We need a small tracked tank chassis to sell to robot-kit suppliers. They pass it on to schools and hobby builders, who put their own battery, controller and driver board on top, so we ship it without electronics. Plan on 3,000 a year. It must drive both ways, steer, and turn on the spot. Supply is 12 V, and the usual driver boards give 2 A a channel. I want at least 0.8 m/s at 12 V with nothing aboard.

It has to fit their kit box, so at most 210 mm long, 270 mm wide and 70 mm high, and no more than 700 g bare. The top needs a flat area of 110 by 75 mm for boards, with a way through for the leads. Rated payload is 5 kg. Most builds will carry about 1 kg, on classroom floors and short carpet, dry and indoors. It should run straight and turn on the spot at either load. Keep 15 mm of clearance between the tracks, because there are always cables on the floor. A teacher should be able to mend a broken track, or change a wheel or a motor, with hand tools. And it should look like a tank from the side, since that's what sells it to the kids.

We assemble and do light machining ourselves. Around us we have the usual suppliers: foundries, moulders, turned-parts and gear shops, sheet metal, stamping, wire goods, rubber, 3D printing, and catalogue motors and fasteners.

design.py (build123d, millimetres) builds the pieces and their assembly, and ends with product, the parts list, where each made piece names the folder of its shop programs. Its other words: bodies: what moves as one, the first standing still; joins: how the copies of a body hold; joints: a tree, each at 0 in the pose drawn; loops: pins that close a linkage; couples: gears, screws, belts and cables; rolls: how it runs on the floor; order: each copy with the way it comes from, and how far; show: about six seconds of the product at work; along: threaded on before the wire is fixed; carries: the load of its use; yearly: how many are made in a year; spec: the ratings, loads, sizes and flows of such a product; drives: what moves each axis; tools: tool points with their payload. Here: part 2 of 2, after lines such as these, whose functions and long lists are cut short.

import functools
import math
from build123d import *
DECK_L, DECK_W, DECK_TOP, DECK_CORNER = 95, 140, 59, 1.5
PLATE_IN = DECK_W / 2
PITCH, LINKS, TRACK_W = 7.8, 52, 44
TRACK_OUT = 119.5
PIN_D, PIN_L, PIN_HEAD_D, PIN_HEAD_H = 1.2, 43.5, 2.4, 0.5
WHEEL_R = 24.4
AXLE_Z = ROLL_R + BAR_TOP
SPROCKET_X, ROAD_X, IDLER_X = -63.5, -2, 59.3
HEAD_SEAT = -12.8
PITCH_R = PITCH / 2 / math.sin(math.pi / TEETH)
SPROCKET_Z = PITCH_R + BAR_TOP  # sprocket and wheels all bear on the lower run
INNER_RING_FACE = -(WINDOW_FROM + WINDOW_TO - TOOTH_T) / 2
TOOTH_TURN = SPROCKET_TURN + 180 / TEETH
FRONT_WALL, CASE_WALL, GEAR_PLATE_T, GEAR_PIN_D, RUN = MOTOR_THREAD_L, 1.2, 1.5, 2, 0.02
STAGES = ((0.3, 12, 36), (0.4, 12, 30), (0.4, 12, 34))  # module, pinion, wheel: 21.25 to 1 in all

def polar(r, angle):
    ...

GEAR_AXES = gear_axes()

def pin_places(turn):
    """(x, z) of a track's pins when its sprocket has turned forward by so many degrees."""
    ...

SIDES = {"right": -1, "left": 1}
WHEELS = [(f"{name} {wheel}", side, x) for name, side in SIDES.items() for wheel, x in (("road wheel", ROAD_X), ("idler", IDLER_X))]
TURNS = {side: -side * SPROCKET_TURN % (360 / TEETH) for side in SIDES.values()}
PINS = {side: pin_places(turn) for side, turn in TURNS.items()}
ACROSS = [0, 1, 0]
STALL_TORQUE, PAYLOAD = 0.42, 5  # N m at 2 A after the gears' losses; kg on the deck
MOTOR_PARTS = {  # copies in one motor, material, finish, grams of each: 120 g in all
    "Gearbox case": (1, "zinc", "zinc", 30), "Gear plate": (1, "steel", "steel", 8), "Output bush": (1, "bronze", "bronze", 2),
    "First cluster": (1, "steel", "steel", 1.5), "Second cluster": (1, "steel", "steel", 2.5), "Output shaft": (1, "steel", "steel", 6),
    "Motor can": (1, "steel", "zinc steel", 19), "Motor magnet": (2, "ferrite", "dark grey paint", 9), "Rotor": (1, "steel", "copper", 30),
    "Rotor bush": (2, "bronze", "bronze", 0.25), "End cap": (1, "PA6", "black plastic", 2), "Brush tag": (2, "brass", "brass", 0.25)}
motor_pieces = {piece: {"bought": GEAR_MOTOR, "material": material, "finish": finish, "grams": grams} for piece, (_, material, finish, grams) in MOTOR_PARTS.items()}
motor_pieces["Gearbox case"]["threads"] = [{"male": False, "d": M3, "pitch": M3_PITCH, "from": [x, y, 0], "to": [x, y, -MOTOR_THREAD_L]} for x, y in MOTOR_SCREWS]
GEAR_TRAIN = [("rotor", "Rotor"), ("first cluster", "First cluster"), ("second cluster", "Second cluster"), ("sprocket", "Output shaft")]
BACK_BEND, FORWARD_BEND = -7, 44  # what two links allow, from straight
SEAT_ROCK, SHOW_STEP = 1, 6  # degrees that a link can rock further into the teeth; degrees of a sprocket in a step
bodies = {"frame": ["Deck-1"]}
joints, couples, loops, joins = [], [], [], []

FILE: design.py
def headings(turn):
    """Each link's slope about Y."""
    pins = pin_places(turn)
    return [math.degrees(math.atan2(a[1] - b[1], b[0] - a[0])) for a, b in zip(pins, pins[1:] + pins[:1])]


def bends(turn):
    """The angle at each pin."""
    slopes = headings(turn)
    return [(slopes[k] - slopes[k - 1] + 180) % 360 - 180 for k in range(LINKS)]


def hinge(name, on, moves, at, **more):
    return {"name": name, "type": "hinge", "on": on, "moves": moves, "at": list(at), "axis": ACROSS, **more}


def put(piece, numbers, way, travel):
    return {"put": [f"{piece}-{n}" for n in numbers], "from": list(way), "travel": travel}


def link_number(side, k):
    return (side > 0) * LINKS + k % LINKS + 1


for n, (name, side) in enumerate(SIDES.items(), 1):
    for (joint, piece), (x, y) in zip(GEAR_TRAIN, GEAR_AXES):
        bodies[f"{name} {joint}"] = [f"{piece}-{n}"]
        joints.append(hinge(f"{name} {joint}", "frame", f"{name} {joint}", (SPROCKET_X - side * x, side * (PLATE_IN - FRONT_WALL), SPROCKET_Z + y)))
    for (fast, pinion), (slow, wheel), (_, z1, z2) in list(zip(GEAR_TRAIN, GEAR_TRAIN[1:], STAGES))[::-1]:
        couples.append({"follows": f"{name} {fast}", "drive": f"{name} {slow}", "ratio": -z2 / z1, "between": [f"{pinion}-{n}", f"{wheel}-{n}"]})
    bodies[f"{name} sprocket"] += [f"{piece}-{n}" for piece in ("Coupling", "Set screw", "Inner sprocket", "Outer sprocket", "Sprocket washer", "Sprocket screw")]
    joins.append([f"Outer sprocket-{n}", f"Inner sprocket-{n}", "press"])

    # The sprocket carries the track: the hindmost link's round bar lies between two teeth of each ring, where it can rock. Every other link hangs
    # on the one before, and a last pin closes the loop. The teeth take up one bar after another without end; only this one's seat is listed
    x, z = PINS[side][0 if side < 0 else -1]
    joints.append(hinge(f"{name} track", f"{name} sprocket", f"{name} link {LINKS}", (x, side * (TRACK_OUT + INNER_RING_FACE), z),
                        range=sorted((side * SEAT_ROCK, -side * FORWARD_BEND)), limp=True))
    for k, ((x, z), bend) in enumerate(zip(PINS[side], bends(TURNS[side]))):
        body, before, at = f"{name} link {k + 1}", f"{name} link {k or LINKS}", [x, side * (TRACK_OUT - TRACK_W / 2), z]
        bodies[body] = [f"Track link-{link_number(side, k)}", f"Track pin-{link_number(side, k)}"]
        joins.append([*bodies[body], "press"])
        if k == LINKS - 1:
            loops.append({"between": [before, body], "at": at, "axis": ACROSS})
        else:
            joints.append(hinge(f"{name} pin {k + 1}", before, body, at, range=[round(BACK_BEND - bend, 1), round(FORWARD_BEND - bend, 1)], limp=True))

for n, (name, side, x) in enumerate(WHEELS, 1):
    bodies[name] = [f"Inner wheel-{n}", f"Outer wheel-{n}", f"Wheel dish-{n}"]
    joints.append(hinge(name, "frame", name, (x, side * (TRACK_OUT + HEAD_SEAT), AXLE_Z)))
    joins += [[f"Inner wheel-{n}", f"Outer wheel-{n}", "press"], [f"Wheel dish-{n}", f"Outer wheel-{n}", "press"]]

order = [{"put": ["Deck-1"]}, {"put": ["Right side plate-1", "Left side plate-1"], "from": [0, 0, -1], "travel": 20},
         put("Deck screw", range(1, 5), (0, 0, 1), 15), put("Deck nut", range(1, 5), (0, 0, -1), 10)]
for n, side in enumerate(SIDES.values(), 1):
    outside, inside = (0, side, 0), (0, -side, 0)
    over_flat = polar(1, 90 + side * TOOTH_TURN)
    order += [{"put": [f"{piece}-{count * n - k}" for piece, (count, *_) in MOTOR_PARTS.items() for k in range(count)], "from": list(inside), "travel": 16},
              put("Motor screw", range(3 * n - 2, 3 * n + 1), outside, 15), put("Coupling", [n], outside, 20), put("Set screw", [n], (over_flat[0], 0, over_flat[1]), 10),
              {"group": f"sprocket {n}", "steps": [{"put": [f"Inner sprocket-{n}"]}, put("Outer sprocket", [n], outside, 20)]},
              {"put": [f"@sprocket {n}"], "from": list(outside), "travel": 25}, put("Sprocket washer", [n], outside, 20), put("Sprocket screw", [n], outside, 25)]
for n, (name, side, x) in enumerate(WHEELS, 1):
    outside, inside = (0, side, 0), (0, -side, 0)
    order += [{"group": name, "steps": [{"put": [f"Outer wheel-{n}"]}, put("Wheel dish", [n], outside, 15), put("Inner wheel", [n], inside, 20),
                                        put("Axle screw", [n], outside, 70), put("Axle nut", [2 * n - 1], inside, 25), put("Wide washer", [2 * n - 1], inside, 25)]},
              {"put": [f"@{name}"], "from": list(outside), "travel": 55}, put("Wide washer", [2 * n], inside, 20), put("Axle nut", [2 * n], inside, 20)]
for side in SIDES.values():
    closing = min(range(LINKS // 2), key=lambda k: abs(PINS[side][k][0] + PITCH / 2 - (ROAD_X + IDLER_X) / 2))
    slopes, outside = headings(TURNS[side]), (0, side, 0)
    for step in range(1, LINKS):
        k = (closing + side * step) % LINKS
        x, z = polar(1, 90 - slopes[k])
        order.append(put("Track link", [link_number(side, k)], (x, 0, z), 12))
        if step > 1:
            order.append(put("Track pin", [link_number(side, k)], outside, PIN_L + 2))
    x, z = PINS[side][closing + (side < 0)]
    order += [{"put": [f"Track link-{link_number(side, closing)}"], "turn": {"at": [x, 0, z], "axis": ACROSS, "angle": side * 37},
               "path": [[side * 2, 0, -0.6], [0, 0, -3], [0, side * (TRACK_W + 5), 0]]},
              put("Track pin", [link_number(side, closing), link_number(side, closing + side)], outside, PIN_L + 2)]


def track_pose(name, turn):
    """One side's sprocket, idler and links, with the sprocket turned forward by so many degrees."""
    start = TURNS[SIDES[name]]
    pose = {f"{name} sprocket": turn, f"{name} track": 0, f"{name} idler": round(turn * PITCH_R / WHEEL_R, 2)}
    for k, (drawn, now) in enumerate(list(zip(bends(start), bends(start + turn)))[:-1]):
        pose[f"{name} pin {k + 1}"] = round(now - drawn, 3)
    return pose


def driving(*legs):
    """Each leg gives its number of steps and the way that the right and the left track run."""
    right = left = 0
    for steps, right_way, left_way in legs:
        for _ in range(steps):
            right, left = right + right_way * SHOW_STEP, left + left_way * SHOW_STEP
            yield {"move": {**track_pose("right", right), **track_pose("left", left), "roll": math.radians(right + left) / 2 * PITCH_R}, "seconds": 0.1, "steady": True}


# Electrics: the chassis is sold bare. One rail, 12 V from the buyer's cells through a fuse, a switch and a two-channel H-bridge, reaches each
# motor at its two solder tags (0.1 A unloaded, 2 A stalled); the buyer's leads go up through the deck's hole. There is no brake, encoder or sensor.
product = {
    "name": "Mini tracked tank chassis",
    "yearly": 3000,
    "pieces": {
        "Deck": {"folder": "deck", "material": "aluminium 5052-H32", "finish": "aluminium"},
        "Right side plate": {"folder": "right_side_plate", "material": "aluminium 5052-H32", "finish": "aluminium"},
        "Left side plate": {"folder": "left_side_plate", "material": "aluminium 5052-H32", "finish": "aluminium"},
        "Track link": {"folder": "track_link", "material": "PA6", "finish": "black plastic"},
        "Track pin": {"folder": "track_pin", "material": "cold-heading steel C10C", "finish": "blackened steel"},
        "Outer sprocket": {"folder": "outer_sprocket", "material": "ABS", "finish": "#5c6b80 plastic"},
        "Inner sprocket": {"folder": "inner_sprocket", "material": "ABS", "finish": "#5c6b80 plastic"},
        "Coupling": {"folder": "coupling", "material": "aluminium 6061-T6", "finish": "aluminium"},
        "Wheel dish": {"folder": "wheel_dish", "material": "ABS", "finish": "#6c7a8c plastic"},
        "Outer wheel": {"folder": "outer_wheel", "material": "ABS", "finish": "black plastic"},
        "Inner wheel": {"folder": "inner_wheel", "material": "ABS", "finish": "black plastic"},
        **motor_pieces,
        # The M3 screws turn or shake, so each has a dry locking patch (liquid threadlocker cracks ABS); it isn't drawn
        "Deck screw": {"bought": "ISO7045 M3x10", "finish": "nickel"},
        "Deck nut": {"bought": "ISO4032 M3", "finish": "nickel"},
        "Motor screw": {"bought": "ISO7380 M3x6", "finish": "nickel"},  # low heads, which the track's inner lugs pass at the end of their side play
        "Set screw": {"bought": "ISO4026 M3x4", "finish": "blackened steel"},
        "Sprocket screw": {"bought": "ISO4762 M3x8", "finish": "blackened steel"},
        "Sprocket washer": {"bought": "large or penny washer ISO7093 M3, 9 x 0.8, zinc steel", "material": "mild steel", "finish": "zinc steel", "grams": 0.35},
        "Axle screw": {"bought": "ISO4762 M4x50", "finish": "blackened steel"},
        "Axle nut": {"bought": "ISO4032 M4", "finish": "nickel"},
        "Wide washer": {"bought": "large or penny washer M4, 16 x 1.2, zinc steel", "material": "mild steel", "finish": "zinc steel", "grams": 1.76},
    },
    "bodies": bodies,
    "joins": joins,
    "joints": joints,
    "loops": loops,
    "couples": couples,
    "drives": [{"joint": f"{name} sprocket", "by": [f"Motor can-{n}", f"Rotor-{n}"], "rated": 0.1, "peak": STALL_TORQUE, "speed": 2100} for n, name in enumerate(SIDES, 1)],
    "tools": [{"on": "Deck-1", "at": [0, 0, DECK_TOP], "payload_kg": PAYLOAD}],
    "carries": [{"on": ["Deck-1"], "newtons": 10 * PAYLOAD}],
    # The wheels roll on the inside of the tracks, and only the tracks touch the floor
    "rolls": {"along": [1, 0, 0], "wheels": [[name, f"Outer wheel-{n}"] for n, (name, _, x) in enumerate(WHEELS, 1) if x == ROAD_X]},
    "order": order,
    "show": list(driving((13, -1, -1), (26, 1, 1), (13, -1, -1), (9, 1, -1))),
    "spec": {"size": [180, 240, 60], "grams": 640, "volts": 12, "loads": [{"joint": f"{name} sprocket", "newton_metres": STALL_TORQUE} for name in SIDES]},
}
